**Hand-over after the customer visit: moving target for shooting ranges**

The customer sells range equipment from a catalogue to shooting clubs and training grounds. It wants a linear moving shooting target: a ground rail on which a steel plate runs to and fro across the line of fire, falls when hit and stands up again by itself. Clubs set it up in the morning and take it away at night, without a technician. Expect 200 machines a year.

**What it must do**
- Run at least 1.25 m between turning points, at up to 0.9 m/s, with adjustable speed and pause.
- Work with everything from .22 LR to 9 mm pistol. The user may adjust it between calibres.
- Carry a card target of up to 2 kg at the same height instead.
- Keep the plate's centre between 0.75 and 1.1 m above ground, adjustable over at least 120 mm without tools.
- Start and stop by radio from the firing line, with a latching stop on the machine.
- Run from a 24 V battery with a 250 W drive, the class in which the catalogue lists it. There is no mains on the range.

**Limits**
- Length 2.4 m and width 0.5 m at most, without the battery.
- Everything except the target and its upright stays below 300 mm. The range puts an earth bank of that height in front.
- Mass 61 kg at most, complete with battery. Two people carry it.

**What it must survive**
- A hand push of 150 N on the target's mount, along or across the rail, at the highest setting. The ranges' ground anchors take M10 bolts.
- A run into the end of the rail at full speed if the controls fail.
- Rain, grit and bullet splash, at -10 to +40 °C.

Clubs do their own upkeep with hand tools, so wearing parts must be replaceable that way.

**Design reasoning**

## What the brief asks of the structure

The hand push governs. At the highest setting it acts 862 mm above ground, 743 mm above the carriage's tracks: 150 N × 0.743 m = 111 N m. Reversing a 2 kg card at 4 m/s² adds only 8 N.

The second case is a full-speed run into an end stop. Carriage, card, chain and motor rotor together hold an estimated 21 J, equal to 52 kg at 0.9 m/s.

The third is the spread of calibres. A 9 mm bullet (8 g, 360 m/s) brings 2.9 N s, a .22 LR about 0.86 N s. On a plate 160 mm above its hinge, with an inertia near 0.0165 kg m², that gives about 6.4 J and 0.57 J.

## Pulling the carriage without exposing the drive

| Choice | Taken | Rejected, and why |
|---|---|---|
| Drive | fixed motor, chain loop | Screw: 0.9 m/s at 20 mm lead is 2,700 rpm; a 14 mm core over 1.85 m whips near 500 rpm. Motor and batteries on board: 6.7 kg more on a carriage of 12.4 kg with its card, under the impacts |
| Way out of the rail | slots in both sides | Slot in the top: over 1.7 m long, open to rain and lead above the chain |
| Resetting | adjustable spring | Counterweight: must be exchanged to suit an elevenfold range of hit energy |

A channel 280 mm wide and a cover with 70 mm skirts leave a 40 mm slot on each side. The trolley runs inside; its cross plate passes through both slots and turns up into a saddle over the cover. The deck is at 256 mm, below the bank.

## Speed and pull

The gearmotor gives 320 rpm and 7.5 N m. A 19:25 chain stage turns the drive shaft at 243 rpm. Its 18-tooth 08B sprocket moves 228.6 mm a turn, so the carriage reaches 0.93 m/s. The pull is 7.5 × 25/19 / 0.0366 m, less 7 % for the chains: 250 N.

Stopping in 100 mm takes 4.05 m/s² × 52 kg = 210 N, so the motor can brake itself. Its 20 A limit allows about 360 N. At that limit the 15 mm shaft carries 14.6 N m; the 12 mm round left beside a keyway sees 43 MPa of shear from the torque alone. Two sealed flange bearings hold the shaft.

The chain lies on its side. At 100 N tension it would sag 28 mm out of the sprocket plane, so both strands ride in polyethylene strips. Below them the channel's floor has five windows, through which grit and water fall. A dog floating 2 mm up and down joins chain and trolley, so the chain takes only the pull.

## Holding a tall post on a narrow track

Two steel angles carry four load rollers and, beneath them, four more on adjustable keepers. Four side rollers steer. In a sideways push one guide takes about 840 N down and the other 715 N up, so a load roller sees 420 N. The 608 bearings stand about 1.4 kN. Six ribs hold the angles, and a cross member under each carries the moment to the channel's walls. About the ground it is 129 N m, or 129 / 0.28 = 460 N down on one wall and up on the other. At mid-rail, with 2 m between the end plates, that bends a wall with 460 × 2 / 4 = 230 N m. The section at the panel's window has 4,130 mm³ with its lip and its side of the floor: 56 MPa, to which bending round the window adds about 33. Beside the motor the rear wall is cut down to 34 mm and has only 690 mm³. With the carriage at that end it takes 400 N × 0.165 m = 66 N m: 96 MPa.

The upright is a 25 mm square tube in a 30 mm one. Its worst section is the outer tube at the lower knob's hole: 150 N × 511 mm / 1,380 mm³ = 56 MPa, against 235. The parts below work harder. A push along the rail twists the saddle's deck beside its doubler: 3 × 45,000 N mm / (180 × 3²) = 83 MPa of shear. A push across it bends the guides' flanges to about 150 MPa. Two star knobs clamp it; the upper one also enters one of six holes, 28 mm apart. In the two highest positions the inner tube ends above the lower knob, and only the upper one holds.

## Falling and standing up

The spring gives 1.8 N/mm. Set for pistols it is stretched 52 mm, and 89 mm with the plate down. That stores 4.7 J; gravity returns 0.9 J, so a fall costs 3.8 J of the 6.4. With the adjusting screw backed off 50 mm it costs 0.45 J of the .22's 0.57.

Two heels land on rubber bumpers after 90°, and the returning stem lands on two rubber pads. A 6 mm wear-steel shield covers the hinge.

## Ends of travel

A cam trips the reversing switch 184 mm before the buffer. The stop takes 100 mm, and the overtravel switch lies 70 mm before the buffer, which leaves 14 mm to spare. Overtravel drops the main relay and puts the motor on a braking resistor. If that fails too, the 40 × 60 mm rubber buffer should take all 21 J in 24 mm at 2.2 kN. A motor still driving adds at least 360 N × 0.024 m = 9 J.

## Pieces at 200 a year

This volume pays for no press tools or moulds, so sheet is laser cut and bent.

| Pieces | Material | Process and what it asks |
|---|---|---|
| Channel, panel | S235, 2 mm | laser; the channel bent, inside radius 2 |
| Cover, chain guard | aluminium 5052, 2 mm | laser, bent, inside radius 3; the guard is welded to the cover |
| End plates, bridge, motor plate | S235, 4 mm | laser, brake |
| Ribs, cross members, cross plate, saddle | S235, 3 mm | laser, most bent; coated after welding |
| Guides; posts | S235 angle; square tube | sawn; posts drilled, the inner one slotted too |
| Paddle; shield | wear steel 450 HB, 10 and 6 mm | laser, low-hydrogen welding |
| Drive shaft | C45 | turned, keyways milled |
| Rollers | PA6 | turned; a circlip keeps the bearing in when nylon swells |
| Chain strips | HDPE | sawn, routed; slotted for expansion |
| Bumpers, pads | polyurethane rubber | cut from sheet |
| Box hatch | aluminium 5052, 6 mm | laser, drilled |

Bought: gearmotor, chains, sprockets, bearings, buffers, switches, knobs, handles, receiver with hand transmitter, film signs, batteries and their case.

## Wiring

Two 12 V, 7 Ah batteries stand beside the rail with a 20 A fuse. One lead plugs into the rear panel. Looms run in clips along the channel's floor and lip and enter a welded hood between sponge strips. No cable goes to the carriage. Stop button and overtravel switches lie in series with the relay's coil.

## Assembly and upkeep

1. Weld and coat the base; fit switches, receiver, panel and strips.
2. Lower the trolley onto the guides, then add the keepers.
3. Fit idler, shaft, bridge and motor; tension both chains.
4. Fit board and hatch from below, then the cover with its chain guard.
5. Lower the saddle over it, shim it and screw it on; drop in the head.

The idler slides 14 mm. Removing two worn links takes up 12.7 mm, so one chain can be shortened. The hinge pin comes out after one clip.

## Check against the brief

| Target | Verdict |
|---|---|
| 1.25 m between turns | met by calculation: at full speed 1,232 + 2 × 100 = 1,432 mm. At a crawl it would be only just over 1,232 mm, a slight miss, so below 0.5 m/s the controller runs on 20 mm before braking: 1,232 + 2 × 20 = 1,272 mm. The motor has no encoder, so the run-on is timed and must be measured at the slowest setting |
| 0.9 m/s, adjustable | met by calculation at rated motor speed, 0.93 m/s; to be tested loaded |
| .22 LR to 9 mm | missed for low .22 hits: at the disc's lower edge 0.57 × (112/160)² = 0.28 J arrive, against 0.45 J. A low 9 mm hit brings 6.4 × (112/160)² = 3.1 J, against 3.8 J, so pistols need a softer setting too. Spring and crank must be reworked, then tested; even at the centre the .22 leaves only 0.12 J for friction |
| 2 kg card | missed for want of a holder. The pull suffices, 250 N rated against 210 N, but how the card is clamped at the plate's height, and how the plate is taken out of its way, has still to be worked out |
| Centre 0.75 to 1.1 m, 120 mm range | met: 846 to 986 mm, 140 mm |
| Radio, latching stop | receiver and button fitted; a coded 433 MHz hand transmitter with a start and a stop button, bought as a set with the receiver, comes in the box; its reach from the firing line to a receiver inside the rail is to be tested |
| 24 V, 250 W | met: 7.5 N m at 320 rpm is 251 W. A day's running isn't shown: at the rated 13.5 A the 7 Ah last half an hour at most. The mean current must be measured, and spare batteries planned by it |
| 2.4 × 0.5 m | met: 2,156 × 444 mm |
| Below 300 mm | met: 256 mm at the deck; above it stand only the upright, with its gussets and knobs, and the target |
| 61 kg | not shown yet. With a steel cover and plain sheet it would be 70.1 kg, 9 too many. The aluminium cover saves 8.4 kg, the windows in the channel's floor 1.6 and the arches in the end plates 0.5; the chain guard adds 0.1: 59.7 kg. Wires, the board's parts and paint add an estimated 0.6, which makes 60.3 kg. The card holder, the film signs and a strip to shield the upright are not in this sum and may weigh 0.7 kg at most together. The cover is still to be tested against bullet splash and the whole machine to be weighed |
| 150 N push | strength met by calculation, at most 150 MPa against 235 and 83 MPa of shear against 136; the machine must be anchored at every height: the push brings 129 N m at the highest and 108 N m at the lowest, and its own weight holds only 100 N m. M10 holes run through feet and flanges |
| Full-speed end hit | not shown: the buffer must be worked out for at least 21 + 9 = 30 J and the gearbox for the rotor's jolt, then both are to be tested |
| Weather, -10 to +40 °C | strips have room to move (812 mm × 0.00015 × 30 K = 3.7 mm, against 4.5 in the slots); sealing and electronics to be tested, and the floor's windows over long grass |
| Upkeep with hand tools | met for chains, rollers, pads and hinge pin; the plate comes off with the pin, the welded shield only with the whole head. Changing bumpers and chain strips is still to be tried |

One weak spot stays open. The upright is mild steel and stands above the bank, so a stray bullet can pierce it; it needs a wear-steel strip in front. An open motor chain I do not accept: a fixed sheet guard shuts it off above and on three sides, and comes off only with the cover.

Some ways in remain. From below, a gap of some 12 mm beside the motor leads up to the chain; a flap on the guard must close it. The side slots must stay open for the cross plate, and any lip that it parts, a finger parts too. In a full-speed run into the near buffer the saddle comes within 8 mm of the guard, where a finger needs 25: its skirt, the cross plate's upturn and the shim between them must be cut back there by at least 17 mm. So nobody may reach in while the machine is live. Film signs on the guard and along both skirts of the cover tell users to halt the carriage by radio, keep the transmitter with them and latch the stop before reaching in. Whether signs suffice at the slots, a risk assessment must settle.

The model below has no card holder, hand transmitter or film signs yet, nor the reworked spring and crank, the upright's strip, the guard's flap and the cut-back at the saddle, and all that holds up its release.

design.py (build123d, millimetres) builds the pieces and their assembly, and ends with product, the parts list, where each made piece names the folder of its shop programs. Its other words: bodies: what moves as one, the first standing still; joins: how the copies of a body hold; joints: a tree, each at 0 in the pose drawn; after: joints that move first; holds_by: the pair that keeps a setting, or hand, or load; stops: copies that meet at the end of a range; couples: gears, screws, belts and cables; followers: pushed along until they touch; springs: their two ends; cables: drawn only; order: each copy with the way it comes from, and how far; show: about six seconds of the product at work; comes_out: pulls right out; beside: lies by the product; yearly: how many are made in a year; spec: the ratings, loads, sizes and flows of such a product; drives: what moves each axis; tools: tool points with their payload. Part 1 of 4:

FILE: design.py
"""Linear moving shooting target: a chain pulls a carriage with a self-resetting paddle along a covered ground rail.

y runs along the rail from the inner face of the motor end, x across it toward the shooter, z up.
"""
import math

from build123d import *


# ---- stock and standard holes
THIN, MEDIUM, THICK, HEAVY = 2, 3, 4, 6  # steel sheet; every bend but the saddle's and the aluminium's has an inside radius of one thickness
CLEAR = {3: 3.4, 4: 4.5, 5: 5.5, 6: 6.6, 8: 9, 10: 11}  # ISO 273, medium
PITCH = {3: 0.5, 4: 0.7, 5: 0.8, 6: 1, 8: 1.25, 10: 1.5}  # ISO 261, coarse
FLATS = {4: 7, 6: 10, 8: 13, 10: 16}
WASHER = {4: (4.3, 9, 0.8), 8: (8.4, 16, 1.6), 10: (10.5, 20, 2)}  # ISO 7089: bore, outside, thickness
LARGE_WASHER = {5: (5.3, 15, 2), 6: (6.4, 25, 1.5)}  # DIN 7349 M5, penny washer M6
CLINCH_HOLE = {4: 5.4, 6: 8.7}
WELD_NUT_HOLE, WELD_NUT_H = 10.5, 6.5  # DIN 929 M8
LEAD_IN, EDGE_BREAK = 0.5, 0.3

# ---- rail
RAIL_L, RAIL_W = 2000, 280
CHANNEL_Z, CHANNEL_H, CHANNEL_LIP = 50, 80, 20
FLOOR_Z = CHANNEL_Z + THIN
BAY_L, BAY_Z = 165, 84  # the rear wall is cut down round the motor
WINDOW_Y, WINDOW_Z, WINDOW_L, WINDOW_H = 1135, 99, 130, 42
FLOOR_WINDOWS = [(0, 262, 90, 120), (10, 650, 70, 240), *[(0, 996 + 325 * k, 90, 280) for k in range(3)]]  # x, y, width, length; between the ribs, under the chain strips
COVER_Z, COVER_H = 240, 70
COVER_GAP, COVER_SLOT = 3, (12, 7)  # end gaps and slots take up the weldment's +-3 mm
NOTCH_Y, NOTCH_Z = (58, 138), 215  # the motor chain passes the skirt here
GUARD_Z, GUARD_L, GUARD_W, GUARD_H, GUARD_STEP = 222, 102, 84, 50, (35, 27)  # beyond the step the guard is shallower and stands over the gearbox
TAB_W, TAB_L = 24, 34
TAB_X, TAB_HOLE_Y, SKIRT_SCREW_Z, WALL_SCREW_Z = 94, 22, 189, 112  # at the far end two more tabs hold the rear skirt in line with the channel's wall
END_W, END_H = 306, 252
ARCH_W, ARCH_H = 230, 36  # saves weight below the channel
FLANGE_TOP, FLANGE_FOOT, FLANGE_KNEE = 42, 78, 90
FOOT_X, FOOT_H, FOOT_L = 200, 50, 66
PEG_D, PEG_Y = 11, -36  # in line through foot and flange, for M10
HANG_D, HANG_AT = 5, (-48, 139)
HANDLE_Z, HANDLE_CENTRES, HANDLE_L, HANDLE_OUT, HANDLE_W, HANDLE_THREAD = 186, 120, 140, 52, 22, 14
HANDLE_FOOT, HANDLE_FLUTES = (24, 26, 4), (-4.5, 0, 4.5)

# ---- guides
GUIDE, GUIDE_T, GUIDE_X, GUIDE_TOP, GUIDE_Y = 30, 3, 52, 119, 140  # angle 30 x 30 x 3
RIB_Y, RIB_STEP, RIBS = 185, 325, 6
RIB_W, RIB_SHELF_W, RIB_SHELF_L, RIB_SCREW, RIB_HORN = 140, 90, 27, 19, (5, 4)
FORK_H, FORK_TIP, FORK_PLAY = 14, 3, 0.5  # each horn forks round its guide's leg and is welded up both prongs, below the side rollers' track
MEMBER_L, MEMBER_H, MEMBER_END = RAIL_W - 4 * THIN, 18, 6  # a cross member under each rib carries the post's moment out to the channel's walls
STRIP_W, STRIP_H, STRIP_X, STRIP_L, STRIP_RAMP = 32, 12, 31, (RIBS - 1) * RIB_STEP + 32, 7
PLATE_GROOVE, PIN_GROOVE, STRIP_REBATE = (13.5, 5), (7, 8), (11, 6)  # width and depth: the chain rides on its plates with its pins free
STRIP_SCREW_X, STRIP_SLOT = 21, (13, 5)  # the slots let the polyethylene grow and shrink with the weather
STRIP_SCREWS = [(k - (RIBS - 1) / 2) * RIB_STEP for k in range(RIBS)]
STRIP_DRAINS = [y + RIB_STEP / 2 for y in STRIP_SCREWS[:-1]]  # grit and water fall out of the groove
STOP_W, STOP_H = 80, 56
BUFFER_D, BUFFER_H, BUFFER_STUD, BUFFER_Z, BUFFER_TAB = 40, 60, 10, 184, 100  # at this height the chain's pull and the post's inertia balance

# ---- chain drive; ISO 606: pitch, roller, inner width, width over the inner link, pin, pin length, plate height, tooth width
CHAIN_06B = dict(pitch=9.525, roller=6.35, inner=5.72, outer=8.53, pin=3.28, width=13.5, plate=8.26, tooth=5.3)
CHAIN_08B = dict(pitch=12.7, roller=8.51, inner=7.75, outer=11.3, pin=4.45, width=17, plate=11.81, tooth=7.2)
MOTOR_TEETH = 19
INPUT_TEETH, SHORT_LINKS, LOOP_TEETH, LONG_LINKS = 25, 64, 18, 304
HUB_D, INPUT_L, DRIVE_L, IDLER_L, SET_SCREW_END, GRUB_ANGLES = 45, 25, 28, 22, 9, (30, 150)


def pitch_radius(chain, teeth):
    return chain["pitch"] / 2 / math.sin(math.pi / teeth)


def centre_distance(chain, teeth_1, teeth_2, links):
    free = links - (teeth_1 + teeth_2) / 2
    return chain["pitch"] / 4 * (free + math.sqrt(free ** 2 - 2 * ((teeth_2 - teeth_1) / math.pi) ** 2))


DRIVE_Y = 98
MOTOR_X = -centre_distance(CHAIN_06B, MOTOR_TEETH, INPUT_TEETH, SHORT_LINKS)
IDLER_Y = DRIVE_Y + centre_distance(CHAIN_08B, LOOP_TEETH, LOOP_TEETH, LONG_LINKS)
STRAND_X = pitch_radius(CHAIN_08B, LOOP_TEETH)
UNIT_BOLTS, UNIT_FLANGE, UNIT_H, UNIT_RING_L, UNIT_RING_D, UNIT_GRUB_Z = 90, 12, 33.3, 31, 28.2, 28.5  # UCFL202
DECK_Z, DECK_Y, LEG_X, BRIDGE_FOOT, BRIDGE_SKIRT_Z, SHAFT_HOLE = 164, 38, -106, 29, 100, 30  # bridge
BRIDGE_SCREW_Y, BRIDGE_FOOT_X, BRIDGE_SCREW_Z = (54, 131), -124, 112
LONG_Z = FLOOR_Z + UNIT_H + CHAIN_08B["tooth"] / 2
SHORT_Z = DECK_Z + UNIT_H + CHAIN_06B["tooth"] / 2
OVER_PLATES = 14.6  # the 08B chain's width over its outer plates
STRIP_Z = LONG_Z - OVER_PLATES / 2 + PLATE_GROOVE[1] - STRIP_H
SHAFT_BORE, SHAFT_D, SHAFT_COLLAR, SHAFT_Z, SHAFT_L = 15, 14.99, 20, 55, 170  # 15 h7
COLLAR_FROM, COLLAR_TO = FLOOR_Z + UNIT_H + DRIVE_L - SHAFT_Z, DECK_Z + UNIT_H - UNIT_RING_L - SHAFT_Z
KEY_W, KEY_L, KEY_FLOOR = 5, 20, 4.5  # DIN 6885 A
KEY_AT = (COLLAR_FROM - DRIVE_L / 2, COLLAR_TO + UNIT_RING_L + INPUT_L / 2)
SLIDE_W, SLIDE_FRONT, SLIDE_BACK, SLIDE_H = 98, 45, 68, 38  # idler slide
SLIDE_BOLTS, SLIDE_SLOT, JACK_H = [(-32, 36), (32, 36)], 23, 24  # the bolts come up through slots in the floor, on the side that the chain lifts
IDLER_BEARING, IDLER_RING_D, IDLER_SEAT = (12, 32, 10), 18.4, 31.98  # 6201 in an N7 seat
IDLER_Z = LONG_Z + CHAIN_08B["tooth"] / 2 - IDLER_L
AXLE_D, AXLE_COLLAR, AXLE_SPIGOT, AXLE_END = 11.99, 17, 11.8, 3
AXLE_SEAT = IDLER_Z - FLOOR_Z - THICK
CIRCLIP_GROOVE, CIRCLIP_SLOT = 11.5, 1.1  # DIN 471, 12 x 1

# ---- gearmotor; its origin is on the output axis, in the mounting face
CAN_D, CAN_AT, CAN_L, CAP_H, MOTOR_FLANGE = 100, (23, 12), 60, 8, 8
GEARBOX_R, GEARBOX_H, GEARBOX_FLAT, GEARBOX_FLAT_W, GEARBOX_TURN = 42, 27, 36, 66, 200
TIE_BOLT_R, TIE_BOLT_ANGLES, GEARBOX_SCREWS, CASTING_SCREW = 42, (-50, 70), [(30, -26), (30, 26)], (7, 2.5)  # the gearmotor's own screw heads
EAR_R, EAR_H, EAR_ANGLES = 60, 13, (-35, 0, 35)
EARS = [(CAN_AT[0] + EAR_R * math.cos(math.radians(a)), CAN_AT[1] + EAR_R * math.sin(math.radians(a))) for a in EAR_ANGLES]
OUTPUT_D, OUTPUT_FROM, OUTPUT_TO, OUTPUT_THREAD = 11, 29, 41, 12
PLATE_X, PLATE_Y, PLATE_TAB_W, PLATE_TAB_H = (-146, -60), (20, 155), 42, 34  # motor plate
PLATE_BOLTS, PLATE_SLOT = [(-78, 56), (-78, 131)], 17
TENSION_Y, TENSION_Z, TENSION_L = 48, 145, 70

# ---- carriage
CARRIAGE_Y, CARRIAGE_L = 262, 180
TRAVEL, WAIST_L = (0, 1600), 110  # from buffer to buffer; the waist leaves a finger 25 mm to motor and bridge with the buffer crushed
NEAR_STOP_Y = CARRIAGE_Y + TRAVEL[0] - WAIST_L / 2 - BUFFER_H
FAR_STOP_Y = CARRIAGE_Y + TRAVEL[1] + WAIST_L / 2 + BUFFER_H
SADDLE_W, SADDLE_Z, SADDLE_H, SADDLE_R = 320, 256, 84, 8
SADDLE_SCREW_Y, SADDLE_SCREW_Z = 60, (183, 212)
SADDLE_SCREWS = [(y, z) for y in (-SADDLE_SCREW_Y, SADDLE_SCREW_Y) for z in SADDLE_SCREW_Z]
SHIM_T, SHIM_L, SHIM_RIM = 1, 38, 9  # the saddle drops on with this play a side; shims of 0.5 to 1.5 then fill it
DOUBLER_W, DOUBLER_L = 140, 90  # spreads the post's moment under the deck
CROSS_Z, CROSS_W, CROSS_H, WAIST_H = 146, SADDLE_W - 2 * (MEDIUM + SHIM_T), 78, 8
CROSS_WINDOW, CROSS_WINDOW_X, CROSS_TONGUE, ROLLER_SLOT = (54, 80), 42, (104, 172), 10
SIDE_X, SIDE_L, SIDE_H = 84, 204, 22
TROLLEY_END_W, TROLLEY_END_H, TROLLEY_END_RIB, SPINE_H, SPINE_WINDOW = 48, 57, (12, 20), 53, (60, 22)
TROLLEY_END_GAP = 0.5  # to each upturn of the cross plate; the weld closes it
ROLLER_D, ROLLER_W, ROLLER_SEAT, ROLLER_LIP = 32, 12, 21.92, 19
ROLLER_GROOVE = 23  # DIN 472, 22 x 1: keeps the bearing in when the nylon swells in the wet
ROLLER_BEARING, ROLLER_RING_D = (8, 22, 7), 12.5  # 608
ROLLER_Y, LOAD_ROLLER_X, SIDE_ROLLER_Y, SIDE_ROLLER_Z = 90, 70, 72, 112
LOAD_ROLLER_Z, SIDE_ROLLER_X = GUIDE_TOP + ROLLER_D / 2, GUIDE_X - ROLLER_D / 2
UNDER_ROLLER_X, UNDER_ROLLER_Z = LOAD_ROLLER_X + THICK, GUIDE_TOP - GUIDE_T - ROLLER_D / 2
SPACER_D, SPACER_BORE, LONG_SPACER_D, SPACER_FLANGE = 12, 8.2, 14, (20, 4)
SHORT_SPACER = SIDE_X - LOAD_ROLLER_X - ROLLER_BEARING[2] / 2
LONG_SPACER = CROSS_Z - SIDE_ROLLER_Z - ROLLER_BEARING[2] / 2
KEEPER_SCREWS, KEEPER_SCREW_Z, KEEPER_GAP, KEEPER_BAR, KEEPER_LEG = (-48, 48), 137, 1, 18, 24  # a key reaches the screws through the side slots
LINK_T, LINK_L, LINK_REACH, LINK_TIP = 1.6, 24, 13, 20.3  # 08B straight attachment M2, on one side of a riveted outer link
LINK_Y, LINK_Z, LINK_HOLES = DRIVE_Y + 11.5 * CHAIN_08B["pitch"], LONG_Z + OVER_PLATES / 2 - LINK_T, (-CHAIN_08B["pitch"] / 2, CHAIN_08B["pitch"] / 2)
DOG_T, DOG_HEAD, DOG_PLAY = 10, 4, (0.8, 0.2, 2)  # the dog's play in the tow bracket each way: across, along, up
DOG_STEM = THICK + 2 * DOG_PLAY[2]
TOW_W, TOW_HEEL, TOW_TOE = 60, STRAND_X - LINK_REACH + THICK / 2, DOG_T / 2 + DOG_PLAY[0] + THICK  # the toe ends short of the chain's pins
CAM_Z, CAM_FLAT, CAM_L, CAM_RISE, CAM_FLANGE, CAM_SLOT, CAM_SCREWS = 110, 128, 168, 8, 28, 10, [(18, -35), (18, 35)]

# ---- post and head
POST, POST_R, POST_TOP = 30, 4, 672
INNER_POST, POST_WALL, POST_LIFT = 25, 2, 140
INNER_POST_L, INNER_POST_TOP = 412, 3  # it ends halfway up the head plate's hole and is welded all round from above
LIFT_STOP_Z, LIFT_SLOT = 580, 10  # a screw in a slot keeps the inner tube within the upper knob's grip
LIFT_SLOT_ENDS = (LIFT_STOP_Z - POST_TOP - POST_LIFT + (LIFT_SLOT - 8) / 2, LIFT_STOP_Z - POST_TOP)
POST_PLAY = (POST - 2 * POST_WALL - INNER_POST) / 2
HEAD_Y = CARRIAGE_Y - POST_PLAY  # the knobs press the inner tube against the opposite wall
POST_DRAIN = 14
GUSSET_L, GUSSET_H, GUSSET_TOP, GUSSET_TOE = 74, 75, 25, 10
KNOB_Z, KNOB_D, KNOB_H, KNOB_STUD = (351, 421), 36, 25, 25
KNOB_DOG, INDEX_D, INDEX_STEP = (5.5, 4, 1.8), 6, 28  # the upper stud's coned dog point finds a hole and pins the inner tube, and its shoulder clamps; the lower one bears between holes
INDEX_Z = [KNOB_Z[1] - POST_TOP - raised for raised in range(0, POST_LIFT + 1, INDEX_STEP)]
POST_NUTS = (*KNOB_Z, LIFT_STOP_Z)
SHIELD_W, SHIELD_H, SHIELD_T, SHIELD_X = 150, 100, 6, 17
CHEEK_GAP, LOBE_AT, LOBE_R, LUG_R = 67, (-17, 88), 18, 9  # heights on the head are from the top of the post
HEAD_PLATE_W, HEAD_PLATE_BACK, HEAD_PLATE_HOLE = 41, -18, INNER_POST + 0.2
WEB_GAP, WEB_OUTLINE = 28, [(SHIELD_X, HEAVY), (SHIELD_X, 96), (-1, 96, 3), (-11, HEAVY)]  # two webs tie the shield to the post
CHEEK_OUTLINE = [(SHIELD_X, 0), (SHIELD_X, 98), (-18, 98), (-27, 80), (-27, 38), (-18, 36), (-18, 15), (-25, 8), (-4, 0)]
GUIDE_STUD_L = 16
DISC_D, DISC_Z, STEM_W, PADDLE_T = 95, 160, 40, 10  # heights on the paddle are from its pivot
PADDLE_FOOT_W, PADDLE_FOOT_H, PADDLE_HOLE_D, PADDLE_HOLE_AT = 64, 13, 5, (-6, 44)
LEAN, FALL = 7, 90  # a hit lays the paddle back
PIVOT_X, PIVOT_Z, TUBE_D, TUBE_L = -22, 15, 16, PADDLE_FOOT_W
BUSH_D, BUSH_BORE, BUSH_L, BUSH_FLANGE = 10, 8.06, 10, (15, 1)  # dry-running plastic bushes: pressed into H7 their bore is 8 E10, for a pin of 8 h9
PIN_HOLE, PIN_D, PIN_END, CLIP_GROOVE, CLIP_T, CLIP_PLAY = 8.2, 8, 3, 6, 0.7, 0.5  # DIN 6799 size 6
CLIP_Y, CLIP_SLOT = CHEEK_GAP / 2 + THICK + CLIP_PLAY, CLIP_T + 0.05
CRANK_EYE, CRANK_RIM, CRANK_TOP, CRANK_HOLE = (18, -19), 5, 13, 4
HEEL_ANGLE, HEEL_L, HEEL_W, HEEL_ROOT = -30, 37, (7, 9, 4), 19  # two heels on the pivot tube; their radial faces land square on the bumpers
BUMPER_FROM, BUMPER_TO, BUMPER_H, BUMPER_T = 23, 39, 18, 12  # along the heel, in the way of the blow, and across
POCKET_DEPTH, POCKET_LIP, HEAD_STOP_BACK = 5, 4, [(10, 63, 3), (-4, 63, 2), (-8, 27, 3)]
REST_PAD_Z, PAD_PIN_AT, PAD_PIN_D, PAD_PIN_L = (68, 98), (9, 85), 6, CHEEK_GAP + 2 * THICK  # the returning stem lands on two pads against the shield
SPRING_WIRE, SPRING_D, SPRING_COILS, SPRING_FREE, SPRING_FITTED = 2, 12, 90, 200, 252
ANCHOR_W, ANCHOR_DEPTH, ANCHOR_L, ANCHOR_NECK, ANCHOR_TIP, ADJUSTER_L = 16, 20, 152, 4, 7, 70
HOOK_X, HOOK_Z = PIVOT_X + CRANK_EYE[0], PIVOT_Z + CRANK_EYE[1] - 0.4  # the hook hangs low in the crank's hole
ANCHOR_Z = HOOK_Z - SPRING_FITTED + 0.8 * SPRING_WIRE + MEDIUM - ANCHOR_L

# ---- electrics
SWITCH_L, SWITCH_H, SWITCH_T, SWITCH_HOLES = 27.8, 15.9, 10.3, [(-11.1, 5.15), (11.1, -5.15)]  # V3 microswitch
LEVER_AT, LEVER_L, LEVER_ROLLER, LEVER_OFFSET, LEVER_TILT, LEVER_SWING, LEVER_PRESSED = (-11.5, 8.2), 25, 4.8, 3.6, 6.9, 6.8, 5.5
SWITCH_COMMON, SWITCH_CLOSED = (-9, -16), (22, 4.5)  # tips of the two tabs in use
SWITCH_X, SWITCH_STEP, RUN_OUT = 108, 114, 70  # an overtravel switch is pressed RUN_OUT before its buffer
SWITCH_PAIRS_Y = [CARRIAGE_Y + limit + inward * (RUN_OUT + (SWITCH_STEP - CAM_FLAT) / 2) - LEVER_AT[0] - LEVER_L for limit, inward in zip(TRAVEL, (1, -1))]
SWITCH_SLOT, NUT_PLATE, KEY_HOLE = 7, (32, 20), 10  # the switches' height is set through holes in the front wall
SWITCH_Z = CAM_Z - LEVER_ROLLER / 2 - LEVER_AT[1] - Vector(LEVER_L, LEVER_OFFSET).rotate(Axis.Z, LEVER_TILT - LEVER_PRESSED).Y
CAM_X = SWITCH_X + (SWITCH_T - MEDIUM) / 2
SWITCH_SCREWS = [(end * SWITCH_STEP / 2 + y, SWITCH_Z + z) for end in (-1, 1) for y, z in SWITCH_HOLES]
BRACKET_L, BRACKET_H, BRACKET_FOOT, BRACKET_SCREWS = 156, 56, 20, [(-13, -30), (-13, 30)]
PANEL_X, PANEL_L, PANEL_H, PANEL_SCREWS = -RAIL_W / 2 + THIN, 164, 52, (-74, 74)
SOCKET_AT, STOP_AT, TOGGLE_AT, POTS_AT = (-7, 7), (-48, 8), (-29, -12), [(21, -10), (50, 6)]  # y and z from the window's middle
SOCKET_HOLE, STOP_HOLE, TOGGLE_HOLE, POT_HOLE = 20.2, 16.2, 6.2, 7.3  # GX20, 16 mm button, M6 and M7 bushes
CUP, PLUG_L, STOP_STROKE, TOGGLE_PIVOT, TOGGLE_SWING = 3.9, 44, 3, 6.9, 25
BOX_X, BOX_Y, BOX_W, BOX_L, BOX_T = -88, 655, 80, 240, 1.5  # a hood, closed above and seal-welded into the floor, over a hatch
BOX_RIM, BOX_SEAM, BOX_WINDOW = 3, 0.3, (64, 12)  # the rim drips below the floor; every plug passes the windows in the end walls
HATCH_T, HATCH_SCREW_L = 6, 10  # stiff enough to squeeze the gasket at its overhanging ends, against the sponge strips
HATCH_LAP, GASKET_T, GASKET_SQUEEZE, GASKET_OPENING = 3, 3, 1, (68, 208)  # closed-cell EPDM
BOX_Z = CHANNEL_Z - BOX_RIM - GASKET_T + GASKET_SQUEEZE
SEAL_T, SEAL_FREE = 12, 25  # behind each window the wires lie side by side between two sponge strips, which the hatch squeezes by a third
BOARD_W, BOARD_L, BOARD_T, BOARD_HOLE, BOARD_R = 72, 160, 1.6, 3.2, 2
BOARD_POSTS = [(x, y) for x in (-31, 31) for y in (-54, 54)]
STANDOFF_D, STANDOFF_H, PILLAR_H = 4.2, 25, 10  # the board hangs from the hood, and the hatch from the pillars under it
PILLAR_THREAD, STANDOFF_THREAD = 6, 9.5
BOX_H = PILLAR_H + BOARD_T + STANDOFF_H
SEAL_H = (BOX_H - BOX_T - GASKET_T) / 2
ENTRY_H = GASKET_T + SEAL_H
PLUG_X = dict(supply=-22, motor=-14, panel=3, far=26, near=10, radio=25)  # the board's sockets
XT60 = dict(pitch=7.2, hole=3.4, rim=4.2, height=8.2, front=0.4, back=14.4, axis=6.5)  # plugs, from the board's edge and underside
JST_XH = dict(pitch=2.5, hole=1.8, rim=1.3, height=4.2, front=-4.4, back=3.2, axis=4.8)
BOARD_PLUGS = dict(supply=(XT60, 2, 1), motor=(XT60, 2, -1), near=(JST_XH, 4, -1), far=(JST_XH, 4, 1), panel=(JST_XH, 10, 1), radio=(JST_XH, 3, -1))  # kind, poles, end
RECEIVER_Y, RECEIVER_SIZE, RECEIVER_SCREWS = 385, (56, 36, 15), (-35, 35)
CLIP_HOLE, LOOM_Z, MOTOR_LANE, SWITCH_LANE, NEAR_CROSSING, FAR_CROSSING = 5, 60, -110, 113, 442, 798
CLIPS = [(MOTOR_LANE, 270, 0), (MOTOR_LANE, 420, 0), (BOX_X, 485, 0), (40, NEAR_CROSSING, 90), (-40, NEAR_CROSSING, 90), (15, FAR_CROSSING, 90),
         *[(SWITCH_LANE, 870 + 270 * k, 0) for k in range(4)]]  # x, y, turn
TIE_R, TIES_Y = 7, (1030, 950, 870)  # edge clips hold the panel's wires on the lip, clear of the trolley
TIE_X, TIE_Z = CHANNEL_LIP - RAIL_W / 2 + TIE_R, CHANNEL_Z + CHANNEL_H - THIN

# ---- battery case
CASE_AT, CASE_TURN = (-491, 963), 9
CASE_L, CASE_W, CASE_H, CASE_R, CASE_WALL, CASE_DRAFT = 184, 176, 186, 20, 3, 1.5
CASE_SPLIT, BAND_H, BAND_OUT, CASE_LUG = 101, 10, 6, 26
CASE_SCREWS = [(x, y) for x in (-90, 90) for y in (-86, 86)]
RECESS_DEPTH, BAIL_SPAN, BAIL_H, BAIL_D = 15, 100, 36, 7
GLAND_Y, GLAND_Z, GLAND_WALL = 40, 72, 4
BATTERY, TERMINAL_AT, TERMINAL_H, FUSE_AT = (151, 65, 94), (62, 20), 7, (40, 25)  # 12 V 7 Ah block
CRADLE_L, CRADLE_W, CRADLE_H, BLOCK_L, BLOCK_W = 172, 164, 25, 100, 60  # foam
BLOCK_SQUEEZE = 9  # the lid presses the block onto both batteries
BLOCK_H = CASE_H - RECESS_DEPTH - 2 * CASE_WALL - BATTERY[2] + BLOCK_SQUEEZE

UP, DOWN, RIGHT, LEFT, AHEAD, BACK = (0, 0, 1), (0, 0, -1), (1, 0, 0), (-1, 0, 0), (0, 1, 0), (0, -1, 0)
STANDING = (Align.CENTER, Align.CENTER, Align.MIN)
HANGING = (Align.CENTER, Align.CENTER, Align.MAX)


# ---- sketches that several pieces use
def bent_section(plane, thickness, *corners, radius=None):
    """Section of a sheet with right-angle bends; the metal lies to the left of the line through the corners."""
    face, radius = [Vector(*corner) for corner in corners], radius or thickness
    normals = [(b - a).normalized().rotate(Axis.Z, 90) for a, b in zip(face, face[1:])]
    shifts = [normals[0], *(m + n for m, n in zip(normals, normals[1:])), normals[-1]]
    back = [point + shift * thickness for point, shift in zip(face, shifts)]
    with BuildSketch(plane) as section:
        Polygon(*face, *reversed(back), align=None)
        for k in range(1, len(face) - 1):
            outside, inside = (face[k], back[k]) if normals[k - 1].cross(normals[k]).Z > 0 else (back[k], face[k])
            fillet(section.vertices().sort_by_distance(inside)[0], radius)
            fillet(section.vertices().sort_by_distance(outside)[0], radius + thickness)
    return section.sketch


def outline(plane, *corners):
    """A polygon; a third number at a corner is its radius."""
    with BuildSketch(plane) as sketch:
        Polygon(*[corner[:2] for corner in corners], align=None)
        for corner in corners:
            if len(corner) == 3:
                fillet(sketch.vertices().sort_by_distance((*corner[:2], 0))[0], corner[2])
    return sketch.sketch


def symmetric(plane, *half):
    """An outline from its right half, drawn upward."""
    return outline(plane, *half, *[(-x, *rest) for x, *rest in reversed(half)])


def circles(plane, diameter, centres):
    with BuildSketch(plane) as sketch:
        with Locations(*centres):
            Circle(diameter / 2)
    return sketch.sketch


def slots(plane, length, width, centres, turn=0):
    with BuildSketch(plane) as sketch:
        with Locations(*centres):
            SlotOverall(length, width, rotation=turn)
    return sketch.sketch


def rounded(plane, length, width, radius, centres=((0, 0),)):
    with BuildSketch(plane) as sketch:
        with Locations(*centres):
            RectangleRounded(length, width, radius)
    return sketch.sketch


def hexagon(height, across_flats):
    with BuildSketch(Plane.XY.offset(height)) as sketch:
        RegularPolygon(across_flats / 2, 6, major_radius=False)
    return sketch.sketch


# ---- rail
def make_channel():
    half = RAIL_W / 2
    rear_wall, front_wall = Plane.YZ.offset(-half), Plane.YZ.offset(half - THIN)
    floor_holes = [
        (CLEAR[10], [(side * UNIT_BOLTS / 2, DRIVE_Y) for side in (-1, 1)]),
        (CLINCH_HOLE[6], [(BRIDGE_FOOT_X, y) for y in BRIDGE_SCREW_Y]),
        (CLINCH_HOLE[4], [(SWITCH_X + x, pair + y) for pair in SWITCH_PAIRS_Y for x, y in BRACKET_SCREWS] + [(0, RECEIVER_Y + y) for y in RECEIVER_SCREWS]),
        (CLIP_HOLE, [clip[:2] for clip in CLIPS])]
    with BuildPart() as channel:
        extrude(bent_section(Plane.XZ, THIN, (CHANNEL_LIP - half, CHANNEL_H), (-half, CHANNEL_H), (-half, 0), (half, 0), (half, CHANNEL_H),
                             (half - CHANNEL_LIP, CHANNEL_H)), RAIL_L, dir=AHEAD)
        extrude(outline(rear_wall, (0, BAY_Z - CHANNEL_Z), (BAY_L, BAY_Z - CHANNEL_Z, 6), (BAY_L, CHANNEL_H), (0, CHANNEL_H)), CHANNEL_LIP, mode=Mode.SUBTRACT)
        extrude(rounded(rear_wall, WINDOW_L, WINDOW_H, 2, [(WINDOW_Y, WINDOW_Z - CHANNEL_Z)]), THIN, mode=Mode.SUBTRACT)
        extrude(circles(rear_wall, CLEAR[4], [(WINDOW_Y + y, WINDOW_Z - CHANNEL_Z) for y in PANEL_SCREWS]), THIN, mode=Mode.SUBTRACT)
        extrude(circles(front_wall, CLINCH_HOLE[6], [(y, BRIDGE_SCREW_Z - CHANNEL_Z) for y in BRIDGE_SCREW_Y]), THIN, mode=Mode.SUBTRACT)
        extrude(slots(Plane.XY, SLIDE_SLOT, CLEAR[8], [(x, IDLER_Y + y) for x, y in SLIDE_BOLTS], 90), THIN, mode=Mode.SUBTRACT)
        extrude(circles(rear_wall, CLEAR[5], [(RAIL_L - TAB_HOLE_Y, WALL_SCREW_Z - CHANNEL_Z)]), THIN, mode=Mode.SUBTRACT)
        extrude(circles(front_wall, KEY_HOLE, [(pair + y, z - CHANNEL_Z) for pair in SWITCH_PAIRS_Y for y, z in SWITCH_SCREWS]), THIN, mode=Mode.SUBTRACT)
        extrude(rounded(Plane.XY, BOX_W + 2 * BOX_SEAM, BOX_L + 2 * BOX_SEAM, 1, [(BOX_X + BOX_SEAM, BOX_Y + BOX_SEAM)]), THIN, mode=Mode.SUBTRACT)  # two edges locate the hood
        for x, y, width, length in FLOOR_WINDOWS:
            extrude(rounded(Plane.XY, width, length, 10, [(x, y)]), THIN, mode=Mode.SUBTRACT)
        for diameter, centres in floor_holes:
            extrude(circles(Plane.XY, diameter, centres), THIN, mode=Mode.SUBTRACT)
    return channel.part


def make_cover():
    half = RAIL_W / 2
    with BuildPart() as cover:
        extrude(bent_section(Plane.XZ.offset(-COVER_GAP), THIN, (half, -COVER_H), (half, 0), (-half, 0), (-half, -COVER_H), radius=MEDIUM), RAIL_L - 2 * COVER_GAP, dir=AHEAD)
        near, far = NOTCH_Y
        extrude(outline(Plane.YZ.offset(-half), (near, -COVER_H), (far, -COVER_H), (far, NOTCH_Z - COVER_Z, 2), (near, NOTCH_Z - COVER_Z, 2)), THIN, mode=Mode.SUBTRACT)
        extrude(slots(Plane.XY, *COVER_SLOT, [(x, y) for x in (-TAB_X, TAB_X) for y in (TAB_HOLE_Y, RAIL_L - TAB_HOLE_Y)], 90), -THIN, mode=Mode.SUBTRACT)
        extrude(slots(Plane.YZ.offset(-half), *COVER_SLOT, [(RAIL_L - TAB_HOLE_Y, SKIRT_SCREW_Z - COVER_Z)]), THIN, mode=Mode.SUBTRACT)
    return cover.part


def make_chain_guard():
    """One blank with three flaps, welded to the cover's skirt round the notch. Its origin is on the skirt, over the chain's middle, in the guard's top."""
    half, bend, (deep, shallow) = GUARD_W / 2, THIN + MEDIUM, GUARD_STEP
    with BuildPart() as guard:
        extrude(bent_section(Plane.YZ, THIN, (half, -GUARD_H), (half, 0), (-half, 0), (-half, -GUARD_H), radius=MEDIUM), GUARD_L, dir=LEFT)
        with Locations((-deep, 0, -shallow)):
            Box(GUARD_L, GUARD_W, GUARD_H, align=(Align.MAX, Align.CENTER, Align.MAX), mode=Mode.SUBTRACT)
        with Locations((-GUARD_L, 0, 0)):  # relief at the end flap's corners
            Box(bend, GUARD_W, bend, align=(Align.MIN, Align.CENTER, Align.MAX), mode=Mode.SUBTRACT)
        extrude(bent_section(Plane.XZ, THIN, (2 * bend - GUARD_L, 0), (-GUARD_L, 0), (-GUARD_L, -shallow), radius=MEDIUM), half - bend, both=True)
    return guard.part


def end_plate(hole_d, hole_at):
    half = END_W / 2
    with BuildPart() as plate:
        extrude(bent_section(Plane.XY, THICK, (half, -FLANGE_FOOT), (half, 0), (-half, 0), (-half, -FLANGE_FOOT)), END_H)
        extrude(outline(Plane.YZ, (0, 0), (0, END_H), (-FLANGE_TOP, END_H, 14), (-FLANGE_FOOT, FLANGE_KNEE, 40), (-FLANGE_FOOT, 0)), half, both=True, mode=Mode.INTERSECT)
        extrude(circles(Plane.YZ, PEG_D, [(PEG_Y, FOOT_H / 2)]), half, both=True, mode=Mode.SUBTRACT)
        extrude(symmetric(Plane.XZ, (ARCH_W / 2, 0), (ARCH_W / 2 - 10, ARCH_H, 10)), THICK, mode=Mode.SUBTRACT)
        extrude(circles(Plane.XZ, CLEAR[6], [(side * HANDLE_CENTRES / 2, HANDLE_Z) for side in (-1, 1)]), THICK, mode=Mode.SUBTRACT)
        extrude(circles(Plane.XZ, hole_d, [hole_at]), THICK, mode=Mode.SUBTRACT)
    return plate.part


def make_drive_end_plate():
    return end_plate(HANG_D, HANG_AT)


def make_idler_end_plate():
    return end_plate(CLEAR[8], (0, FLOOR_Z + JACK_H))  # the hole takes the long chain's tension screw


def make_foot():
    """Its origin is where it meets the outer corner of the end plate's flange, at half its height."""
    reach = FOOT_X - END_W / 2
    with BuildPart() as foot:
        extrude(bent_section(Plane.XY, THICK, (0, 0), (reach, 0), (reach, FOOT_L)), FOOT_H / 2, both=True)
        fillet(foot.edges().filter_by(Axis.X).group_by(Axis.Y)[-1], 6)
        extrude(circles(Plane.YZ, PEG_D, [(FLANGE_FOOT + PEG_Y, 0)]), reach, mode=Mode.SUBTRACT)
    return foot.part


def make_cover_tab():
    with BuildPart() as tab:
        extrude(outline(Plane.XY, (-TAB_W / 2, 0), (TAB_W / 2, 0), (TAB_W / 2, TAB_L, 6), (-TAB_W / 2, TAB_L, 6)), HEAVY)
        extrude(circles(Plane.XY, 5, [(0, TAB_HOLE_Y)]), HEAVY, mode=Mode.SUBTRACT)  # M5
    return tab.part


def make_rib():
    """The shelf carries the chain strips; the forks in the two horns set the guides' gauge and height."""
    shelf, seat, horn = STRIP_Z - FLOOR_Z, GUIDE_TOP - GUIDE - FLOOR_Z, GUIDE_X + GUIDE_T
    root, relief = shelf - 3 * MEDIUM, RIB_SHELF_W / 2 + MEDIUM
    top, prong = seat + FORK_H, GUIDE_X - FORK_PLAY
    fork = [(horn + FORK_TIP, top), (horn, top), (horn, seat), (prong, seat), (prong, top), (relief, top)]
    half = [(RIB_W / 2, 0), (RIB_W / 2, 10, 3), (horn + RIB_HORN[0], seat + RIB_HORN[1]), *fork, (relief, root)]
    with BuildPart() as rib:
        extrude(symmetric(Plane.XZ, *half), MEDIUM)
        extrude(bent_section(Plane.YZ, MEDIUM, (0, 0), (0, shelf), (-RIB_SHELF_L, shelf)), RIB_SHELF_W / 2, both=True)
        extrude(circles(Plane.XY, CLEAR[4], [(side * STRIP_SCREW_X, -RIB_SCREW) for side in (-1, 1)]), shelf, mode=Mode.SUBTRACT)
    return rib.part


def make_cross_member():
    """Its origin is the middle of the edge that is welded to the floor's underside."""
    with BuildPart() as member:
        extrude(symmetric(Plane.XZ, (RIB_W / 2, -MEMBER_H), (MEMBER_L / 2, -MEMBER_END, 3), (MEMBER_L / 2, 0)), MEDIUM)
    return member.part


def make_guide():
    with BuildPart() as guide:
        extrude(outline(Plane.XY, (0, 0), (GUIDE, 0), (GUIDE, GUIDE_T), (GUIDE_T, GUIDE_T), (GUIDE_T, GUIDE), (0, GUIDE)), RAIL_L - GUIDE_Y)
    return guide.part


def make_chain_strip():
    """Guides one strand in a stepped groove; its screws lie sunk in a rebate, behind the groove's wall."""
    strand = STRAND_X - STRIP_X
    with BuildPart() as strip:
        Box(STRIP_W, STRIP_L, STRIP_H, align=STANDING)
        chamfer(strip.edges().filter_by(Axis.X).group_by(Axis.Z)[-1], STRIP_RAMP)
        for x, (width, depth) in ((strand, PLATE_GROOVE), (strand, PIN_GROOVE), ((STRIP_REBATE[0] - STRIP_W) / 2, STRIP_REBATE)):
            with Locations((x, 0, STRIP_H)):
                Box(width, STRIP_L, depth, align=HANGING, mode=Mode.SUBTRACT)
        extrude(slots(Plane.XY, *STRIP_SLOT, [(STRIP_SCREW_X - STRIP_X, y) for y in STRIP_SCREWS] + [(strand, y) for y in STRIP_DRAINS], 90), STRIP_H, mode=Mode.SUBTRACT)
    return strip.part


def make_stop_plate():
    """A short channel on the idler end plate that carries the far buffer. Its origin is the middle of the buffer's seat."""
    depth = RAIL_L - FAR_STOP_Y
    with BuildPart() as plate:
        extrude(bent_section(Plane.YZ, THICK, (STOP_H / 2, -depth), (STOP_H / 2, 0), (-STOP_H / 2, 0), (-STOP_H / 2, -depth)), STOP_W / 2, both=True)
        Hole(WELD_NUT_HOLE / 2)
    return plate.part


# ---- drive
def make_bridge():
    """Carries the upper bearing, the motor plate and the near buffer. Its origin is on the drive shaft, in the top of the deck."""
    front, floor, edge = RAIL_W / 2 + THICK, FLOOR_Z + THICK - DECK_Z, NEAR_STOP_Y - DRIVE_Y
    screws = [y - DRIVE_Y for y in BRIDGE_SCREW_Y]
    with BuildPart() as bridge:
        extrude(bent_section(Plane.XZ.offset(DRIVE_Y - DECK_Y), THICK, (front, BRIDGE_SKIRT_Z - DECK_Z), (front, 0), (LEG_X, 0), (LEG_X, floor),
                             (LEG_X - BRIDGE_FOOT, floor)), NEAR_STOP_Y - DECK_Y, dir=AHEAD)
        with Locations((0, edge, 0)):  # relief on both sides of the buffer's tab
            Box(BUFFER_TAB + 2 * THICK, 6 * THICK, THICK, align=HANGING, mode=Mode.SUBTRACT)
        extrude(bent_section(Plane.YZ, THICK, (edge - 3 * THICK, -THICK), (edge, -THICK), (edge, BUFFER_Z - DECK_Z + BUFFER_D / 2 + 1)), BUFFER_TAB / 2, both=True)
        fillet(bridge.edges().filter_by(Axis.Y).group_by(Axis.Z)[-1], 15)
        extrude(circles(Plane.XZ.offset(-edge), WELD_NUT_HOLE, [(0, BUFFER_Z - DECK_Z)]), THICK, mode=Mode.SUBTRACT)
        extrude(circles(Plane.XY, SHAFT_HOLE, [(0, 0)]), -THICK, mode=Mode.SUBTRACT)
        extrude(circles(Plane.XY, CLEAR[10], [(side * UNIT_BOLTS / 2, 0) for side in (-1, 1)]), -THICK, mode=Mode.SUBTRACT)
        extrude(circles(Plane.XY, WELD_NUT_HOLE, [(x, y - DRIVE_Y) for x, y in PLATE_BOLTS]), -THICK, mode=Mode.SUBTRACT)
        extrude(circles(Plane.XY.offset(floor), CLEAR[6], [(BRIDGE_FOOT_X, y) for y in screws]), -THICK, mode=Mode.SUBTRACT)
        extrude(circles(Plane.YZ.offset(front), CLEAR[6], [(y, BRIDGE_SCREW_Z - DECK_Z) for y in screws]), -THICK, mode=Mode.SUBTRACT)
    return bridge.part


def make_motor_plate():
    """The motor hangs under it; the screw in its tab pushes it off the bridge's leg. Its origin is the bridge's."""
    (outer, inner), (near, far) = PLATE_X, [y - DRIVE_Y for y in PLATE_Y]
    root, step = outer + 2 * THICK, near + PLATE_TAB_W
    with BuildPart() as plate:
        extrude(outline(Plane.XY, (root + 2, near), (inner, near, 6), (inner, far, 6), (root + 2, far, 2)), THICK)
        extrude(circles(Plane.XY, CAN_D + 2, [(MOTOR_X + CAN_AT[0], CAN_AT[1])]), THICK, mode=Mode.SUBTRACT)
        extrude(bent_section(Plane.XZ.offset(-step), THICK, (root + THICK, THICK), (outer, THICK), (outer, THICK - PLATE_TAB_H)), PLATE_TAB_W)
        extrude(circles(Plane.XY, CLEAR[6], [(MOTOR_X + x, y) for x, y in EARS]), THICK, mode=Mode.SUBTRACT)
        extrude(slots(Plane.XY, PLATE_SLOT, CLEAR[8], [(x, y - DRIVE_Y) for x, y in PLATE_BOLTS]), THICK, mode=Mode.SUBTRACT)
        extrude(circles(Plane.YZ.offset(outer), CLINCH_HOLE[6], [(TENSION_Y - DRIVE_Y, TENSION_Z - DECK_Z)]), THICK, mode=Mode.SUBTRACT)
    return plate.part


def make_drive_shaft():
    with BuildPart() as shaft:
        Cylinder(SHAFT_D / 2, SHAFT_L, align=STANDING)
        chamfer(shaft.edges().filter_by(GeomType.CIRCLE), 1)
        with Locations((0, 0, COLLAR_FROM)):
            Cylinder(SHAFT_COLLAR / 2, COLLAR_TO - COLLAR_FROM, align=STANDING)
        chamfer(shaft.edges().filter_by(GeomType.CIRCLE).group_by(SortBy.RADIUS)[-1], LEAD_IN)
        extrude(slots(Plane.YZ.offset(KEY_FLOOR), KEY_L, KEY_W, [(0, z) for z in KEY_AT], 90), KEY_W, mode=Mode.SUBTRACT)
    return shaft.part


def make_idler_slide():
    with BuildPart() as slide:
        extrude(bent_section(Plane.YZ, THICK, (-SLIDE_FRONT, 0), (SLIDE_BACK, 0), (SLIDE_BACK, SLIDE_H)), SLIDE_W / 2, both=True)
        fillet(slide.edges().filter_by(Axis.Z).group_by(Axis.Y)[0] + slide.edges().filter_by(Axis.Y).group_by(Axis.Z)[-1], 5)
        extrude(circles(Plane.XY, IDLER_BEARING[0], [(0, 0)]), THICK, mode=Mode.SUBTRACT)
        extrude(circles(Plane.XY, WELD_NUT_HOLE, SLIDE_BOLTS), THICK, mode=Mode.SUBTRACT)
        extrude(circles(Plane.XZ.offset(-SLIDE_BACK), WELD_NUT_HOLE, [(0, JACK_H)]), THICK, mode=Mode.SUBTRACT)
    return slide.part


def make_idler_axle():
    groove = AXLE_SEAT + 2 * IDLER_BEARING[2]
    with BuildPart() as axle:
        Cylinder(AXLE_SPIGOT / 2, THICK / 2, align=HANGING)  # a plug weld fills the rest of the slide's hole; a fillet runs round the collar
        Cylinder(AXLE_COLLAR / 2, AXLE_SEAT, align=STANDING)
        Cylinder(AXLE_D / 2, groove + AXLE_END, align=STANDING)
        ends = axle.edges().filter_by(GeomType.CIRCLE).sort_by(Axis.Z)
        chamfer([ends[0], ends[-1]], LEAD_IN)
        revolve(outline(Plane.XZ, (CIRCLIP_GROOVE / 2, groove), (AXLE_D, groove), (AXLE_D, groove + CIRCLIP_SLOT), (CIRCLIP_GROOVE / 2, groove + CIRCLIP_SLOT)), mode=Mode.SUBTRACT)
    return axle.part


# ---- carriage
def make_cross_plate():
    half = CROSS_W / 2
    flare = [(WAIST_L / 2, 0), (WAIST_L / 2, WAIST_H), (CARRIAGE_L / 2, SADDLE_Z - SADDLE_H - CROSS_Z, 5), (CARRIAGE_L / 2, CROSS_H, 5)]
    with BuildPart() as plate:
        extrude(bent_section(Plane.XZ, MEDIUM, (-half, CROSS_H), (-half, 0), (half, 0), (half, CROSS_H)), CARRIAGE_L / 2, both=True)
        extrude(symmetric(Plane.YZ, *flare), half, both=True, mode=Mode.INTERSECT)
        extrude(rounded(Plane.XY, *CROSS_TONGUE, 10), MEDIUM)
        extrude(circles(Plane.YZ, CLINCH_HOLE[6], [(y, z - CROSS_Z) for y, z in SADDLE_SCREWS]), half, both=True, mode=Mode.SUBTRACT)
        extrude(rounded(Plane.XY, *CROSS_WINDOW, 8, [(-CROSS_WINDOW_X, 0), (CROSS_WINDOW_X, 0)]), MEDIUM, mode=Mode.SUBTRACT)
        extrude(slots(Plane.XY, ROLLER_SLOT, WASHER[8][0], [(side * SIDE_ROLLER_X, end * SIDE_ROLLER_Y) for side in (-1, 1) for end in (-1, 1)]), MEDIUM, mode=Mode.SUBTRACT)
        extrude(slots(Plane.XY, CAM_SLOT, CLEAR[6], [(CAM_X + x, y) for x, y in CAM_SCREWS]), MEDIUM, mode=Mode.SUBTRACT)
    return plate.part


def make_trolley_side():
    with BuildPart() as side:
        extrude(rounded(Plane.XY, SIDE_L, SIDE_H, 8, [(0, -SIDE_H / 2)]), THICK)
        extrude(circles(Plane.XY, WASHER[8][0], [(end * ROLLER_Y, LOAD_ROLLER_Z - CROSS_Z) for end in (-1, 1)]), THICK, mode=Mode.SUBTRACT)
        extrude(circles(Plane.XY, CLINCH_HOLE[6], [(y, KEEPER_SCREW_Z - CROSS_Z) for y in KEEPER_SCREWS]), THICK, mode=Mode.SUBTRACT)
    return side.part


def make_keeper():
    """Holds a roller under the guide below each load roller. It is pushed up until both touch, and clamped steel on steel to the trolley's side."""
    axle, tip, top, under_bar = UNDER_ROLLER_Z - CROSS_Z, KEEPER_LEG / math.sqrt(2), -KEEPER_GAP, -KEEPER_GAP - KEEPER_BAR
    with BuildPart() as keeper:
        extrude(symmetric(Plane.XY, (ROLLER_Y - tip + axle - under_bar, under_bar, 10), (ROLLER_Y, axle - tip, 10), (ROLLER_Y + tip, axle, 10),
                          (ROLLER_Y + tip + axle - top, top, 10)), THICK)
        extrude(circles(Plane.XY, WASHER[8][0], [(end * ROLLER_Y, axle) for end in (-1, 1)]), THICK, mode=Mode.SUBTRACT)
        extrude(circles(Plane.XY, CLEAR[6], [(y, KEEPER_SCREW_Z - CROSS_Z) for y in KEEPER_SCREWS]), THICK, mode=Mode.SUBTRACT)
    return keeper.part


def make_trolley_end():
    """Ribs the cross plate's waist from upturn to upturn, and is welded to both; the middle meets the buffer."""
    half = CROSS_W / 2 - MEDIUM - TROLLEY_END_GAP
    with BuildPart() as end:
        extrude(symmetric(Plane.XY, (half, 0, MEDIUM), (half, TROLLEY_END_RIB[0]), (TROLLEY_END_W / 2, TROLLEY_END_RIB[1], 6), (TROLLEY_END_W / 2, TROLLEY_END_H, 12)), THICK)
    return end.part


def make_trolley_spine():
    with BuildPart() as spine:
        Box(WAIST_L - 2 * THICK, SPINE_H, MEDIUM, align=STANDING)
        extrude(slots(Plane.XY, *SPINE_WINDOW, [(0, 0)]), MEDIUM, mode=Mode.SUBTRACT)
    return spine.part


def make_tow_bracket():
    with BuildPart() as bracket:
        extrude(bent_section(Plane.XZ, THICK, (-TOW_HEEL, CROSS_Z - LINK_Z - LINK_T - DOG_PLAY[2]), (-TOW_HEEL, 0), (TOW_TOE, 0)), TOW_W / 2, both=True)
        fillet(bracket.edges().filter_by(Axis.Z).group_by(Axis.X)[-1], 10)
        Box(DOG_T + 2 * DOG_PLAY[0], LINK_L + 2 * DOG_PLAY[1], THICK, align=STANDING, mode=Mode.SUBTRACT)
    return bracket.part


def make_tow_dog():
    """Stands on the chain's lug and floats in the bracket's window, so that the chain takes only the pull."""
    with BuildPart() as dog:
        extrude(symmetric(Plane.XY, (LINK_L / 2, 0), (LINK_L / 2, DOG_STEM), (LINK_L / 2 + DOG_HEAD, DOG_STEM), (LINK_L / 2 + DOG_HEAD, DOG_STEM + DOG_HEAD, 1)), DOG_T)
        extrude(circles(Plane.XZ, 4, [(y, DOG_T / 2) for y in LINK_HOLES]), -DOG_STEM - DOG_HEAD, mode=Mode.SUBTRACT)  # M4
    return dog.part


def make_switch_cam():
    depth = CROSS_Z - CAM_Z
    blade = [(CAM_FLAT / 2, -depth), (CAM_L / 2, CAM_RISE - depth), (CAM_L / 2, 2 * CAM_RISE - depth, 3), (WAIST_L / 2, -depth / 2), (WAIST_L / 2, 0)]
    with BuildPart() as cam:
        extrude(bent_section(Plane.XZ, MEDIUM, (CAM_FLANGE, 0), (0, 0), (0, -depth)), CAM_L / 2, both=True)
        extrude(symmetric(Plane.YZ, *blade), CAM_FLANGE, mode=Mode.INTERSECT)
        extrude(circles(Plane.XY, CLINCH_HOLE[6], CAM_SCREWS), -MEDIUM, mode=Mode.SUBTRACT)
    return cam.part


def make_roller():
    with BuildPart() as roller:
        Cylinder(ROLLER_D / 2, ROLLER_W)
        with Locations((0, 0, -ROLLER_BEARING[2] / 2)):
            Cylinder(ROLLER_SEAT / 2, ROLLER_W, align=STANDING, mode=Mode.SUBTRACT)
        rims = roller.edges().filter_by(GeomType.CIRCLE).group_by(Axis.Z)
        chamfer(rims[0] + rims[-1], LEAD_IN)
        Hole(ROLLER_LIP / 2)
        extrude(circles(Plane.XY.offset(ROLLER_BEARING[2] / 2), ROLLER_GROOVE, [(0, 0)]), CIRCLIP_SLOT, mode=Mode.SUBTRACT)
    return roller.part


def sleeve(outside, bore, length):
    with BuildPart() as tube:
        Cylinder(outside / 2, length, align=STANDING)
        chamfer(tube.edges().filter_by(GeomType.CIRCLE), EDGE_BREAK)
        Hole(bore / 2)
    return tube.part


def make_short_spacer():
    return sleeve(SPACER_D, SPACER_BORE, SHORT_SPACER)


def make_long_spacer():
    """The side roller is screwed under it on the bench. Its flange spans the slot and keeps it from turning while it is clamped from above."""
    flange_d, flange_h = SPACER_FLANGE
    with BuildPart() as spacer:
        Cylinder(LONG_SPACER_D / 2, LONG_SPACER, align=STANDING)
        chamfer(spacer.edges().sort_by(Axis.Z)[0], (LONG_SPACER_D - SPACER_D) / 2)
        extrude(circles(Plane.XY.offset(LONG_SPACER), flange_d, [(0, 0)]), -flange_h)
        chamfer(spacer.edges().sort_by(Axis.Z)[-1], EDGE_BREAK)
        Hole(8 / 2)  # M8
    return spacer.part


def make_saddle_shim():
    """Slides in from the saddle's end over two started screws. Its origin is on the lower screw."""
    rise = SADDLE_SCREW_Z[1] - SADDLE_SCREW_Z[0]
    with BuildPart() as shim:
        extrude(rounded(Plane.XY, SHIM_L, rise + 2 * SHIM_RIM, 2, [(SHIM_L / 2 - SHIM_RIM, rise / 2)]), SHIM_T / 2, both=True)
        extrude(slots(Plane.XY, 2 * SHIM_RIM + CLEAR[6], CLEAR[6], [(-SHIM_RIM, 0), (-SHIM_RIM, rise)]), SHIM_T, both=True, mode=Mode.SUBTRACT)
    return shim.part

def make_saddle():
    half = SADDLE_W / 2
    with BuildPart() as saddle:
        extrude(bent_section(Plane.XZ, MEDIUM, (half, -SADDLE_H), (half, 0), (-half, 0), (-half, -SADDLE_H), radius=SADDLE_R), CARRIAGE_L / 2, both=True)
        fillet(saddle.edges().filter_by(Axis.X).group_by(Axis.Z)[0], 4)
        extrude(circles(Plane.YZ, CLEAR[6], [(y, z - SADDLE_Z) for y, z in SADDLE_SCREWS]), half, both=True, mode=Mode.SUBTRACT)
        Hole(POST_DRAIN / 2)
    return saddle.part


def make_doubler():
    with BuildPart() as doubler:
        extrude(rounded(Plane.XY, DOUBLER_W, DOUBLER_L, 15), HEAVY)
        Hole(POST_DRAIN / 2 + 1)
    return doubler.part


# ---- post and head
def make_outer_post():
    with BuildPart() as post:
        with BuildSketch():
            RectangleRounded(POST, POST, POST_R)
            RectangleRounded(POST - 2 * POST_WALL, POST - 2 * POST_WALL, POST_R - POST_WALL, mode=Mode.SUBTRACT)
        extrude(amount=POST_TOP - SADDLE_Z)
        extrude(circles(Plane.XZ, WELD_NUT_HOLE, [(0, z - SADDLE_Z) for z in POST_NUTS]), -POST, mode=Mode.SUBTRACT)
    return post.part


def make_gusset():
    with BuildPart() as gusset:
        extrude(outline(Plane.XY, (0, 0), (GUSSET_L, 0), (GUSSET_L, GUSSET_TOE, 4), (GUSSET_TOP, GUSSET_H, 4), (0, GUSSET_H)), THICK)
    return gusset.part


def make_inner_post():
    with BuildPart() as post:
        with BuildSketch(Plane.XY.offset(-INNER_POST_L)):
            RectangleRounded(INNER_POST, INNER_POST, POST_R)
            RectangleRounded(INNER_POST - 2 * POST_WALL, INNER_POST - 2 * POST_WALL, POST_R - POST_WALL, mode=Mode.SUBTRACT)
        extrude(amount=INNER_POST_L + INNER_POST_TOP)
        extrude(circles(Plane.XZ, INDEX_D, [(0, z) for z in INDEX_Z]), -INNER_POST, mode=Mode.SUBTRACT)
        low, high = LIFT_SLOT_ENDS
        extrude(slots(Plane.XZ, high - low + LIFT_SLOT, LIFT_SLOT, [(0, (low + high) / 2)], 90), -INNER_POST, mode=Mode.SUBTRACT)
    return post.part


def make_head_plate():
    half = HEAD_PLATE_W / 2
    with BuildPart() as plate:
        extrude(outline(Plane.XY, (SHIELD_X, -half), (SHIELD_X, half), (HEAD_PLATE_BACK, half, 3), (HEAD_PLATE_BACK, -half, 3)), HEAVY)
        extrude(rounded(Plane.XY, HEAD_PLATE_HOLE, HEAD_PLATE_HOLE, POST_R), HEAVY, mode=Mode.SUBTRACT)
    return plate.part


def make_head_web():
    with BuildPart() as web:
        extrude(outline(Plane.XY, *WEB_OUTLINE), THICK)
        extrude(circles(Plane.XY, PAD_PIN_D + 1, [PAD_PIN_AT]), THICK, mode=Mode.SUBTRACT)
    return web.part


def make_cheek():
    with BuildPart() as cheek:
        with BuildSketch():
            Polygon(*CHEEK_OUTLINE, align=None)
            with Locations(LOBE_AT):
                Circle(LOBE_R)
                Circle(8 / 2, mode=Mode.SUBTRACT)  # M8, for the stud that guides the paddle's stem
            with Locations((PIVOT_X, PIVOT_Z)):
                Circle(LUG_R)
                Circle(PIN_HOLE / 2, mode=Mode.SUBTRACT)
            with Locations(PAD_PIN_AT):
                Circle(PAD_PIN_D / 2, mode=Mode.SUBTRACT)
        extrude(amount=THICK)
    return cheek.part


def turned(angle, *corners):
    """Corners of an outline, turned about the pivot."""
    return [(*tuple(Vector(x, y).rotate(Axis.Z, angle))[:2], *radius) for x, y, *radius in corners]


def paddle_face(z):
    """The point of the paddle's front face so far above the pivot."""
    return PADDLE_T / 2 / math.cos(math.radians(LEAN)) + z * math.tan(math.radians(LEAN)), z


def make_head_stop():
    """Stands beside the stem, on the cheek; its pocket backs a bumper square to the heel's blow. Its origin is the pivot."""
    mouth = BUMPER_H - POCKET_DEPTH
    pocket = [(BUMPER_FROM - POCKET_LIP, mouth), (BUMPER_FROM, mouth), (BUMPER_FROM, BUMPER_H), (BUMPER_TO, BUMPER_H), (BUMPER_TO, mouth), (BUMPER_TO + POCKET_LIP, mouth)]
    with BuildPart() as stop:
        extrude(outline(Plane.XY, *turned(HEEL_ANGLE + FALL, *pocket), *HEAD_STOP_BACK), BUMPER_T)
    return stop.part


def make_shield():
    with BuildPart() as shield:
        extrude(rounded(Plane.XY, SHIELD_W, SHIELD_H, 4), SHIELD_T)
    return shield.part


def make_bumper():
    with BuildPart() as bumper:
        extrude(rounded(Plane.XY, BUMPER_TO - BUMPER_FROM, BUMPER_H, 1, [((BUMPER_FROM + BUMPER_TO) / 2, BUMPER_H / 2)]), BUMPER_T)
    return bumper.part


def make_rest_pad():
    """Its origin is the pivot."""
    (low, high), back = [z - PIVOT_Z for z in REST_PAD_Z], SHIELD_X - PIVOT_X
    with BuildPart() as pad:
        extrude(outline(Plane.XY, (back, low), (back, high), paddle_face(high), paddle_face(low)), BUMPER_T)
        extrude(circles(Plane.XY, PAD_PIN_D, [(PAD_PIN_AT[0] - PIVOT_X, PAD_PIN_AT[1] - PIVOT_Z)]), BUMPER_T, mode=Mode.SUBTRACT)
    return pad.part


def make_paddle():
    """Its origin is in the rear face, level with the pivot."""
    shoulder = TUBE_D / 2 + PADDLE_FOOT_H
    with BuildPart() as paddle:
        with BuildSketch() as shape:
            with Locations((0, DISC_Z)):
                Circle(DISC_D / 2)
            with Locations((0, TUBE_D / 2)):
                Rectangle(STEM_W, DISC_Z, align=(Align.CENTER, Align.MIN))
                Rectangle(PADDLE_FOOT_W, PADDLE_FOOT_H, align=(Align.CENTER, Align.MIN))
            fillet(shape.vertices().filter_by_position(Axis.Y, shoulder + 1, DISC_Z - 1), 10)
            fillet(shape.vertices().filter_by_position(Axis.Y, 0, shoulder + 1), 2)
            with Locations(PADDLE_HOLE_AT):
                Circle(PADDLE_HOLE_D / 2, mode=Mode.SUBTRACT)
        extrude(amount=PADDLE_T)
    return paddle.part


def make_pivot_tube():
    return sleeve(TUBE_D, BUSH_D, TUBE_L)


def make_spring_crank():
    """Welded to the pivot tube and the paddle's face; reaches over the post's wall and down into the post."""
    inner, outer, foot, under_arm = CRANK_EYE[0] - CRANK_RIM, CRANK_EYE[0] + CRANK_RIM, CRANK_EYE[1] - CRANK_RIM, -TUBE_D / 2
    with BuildPart() as crank:
        extrude(outline(Plane.XY, (4, 0), (4, under_arm), (inner, under_arm, 2), (inner, foot, 4), (outer, foot, 4), (outer, CRANK_TOP, CRANK_TOP),
                        paddle_face(CRANK_TOP), paddle_face(0)), THICK)
        extrude(circles(Plane.XY, CRANK_HOLE, [CRANK_EYE]), THICK, mode=Mode.SUBTRACT)
        Hole(TUBE_D / 2)
    return crank.part
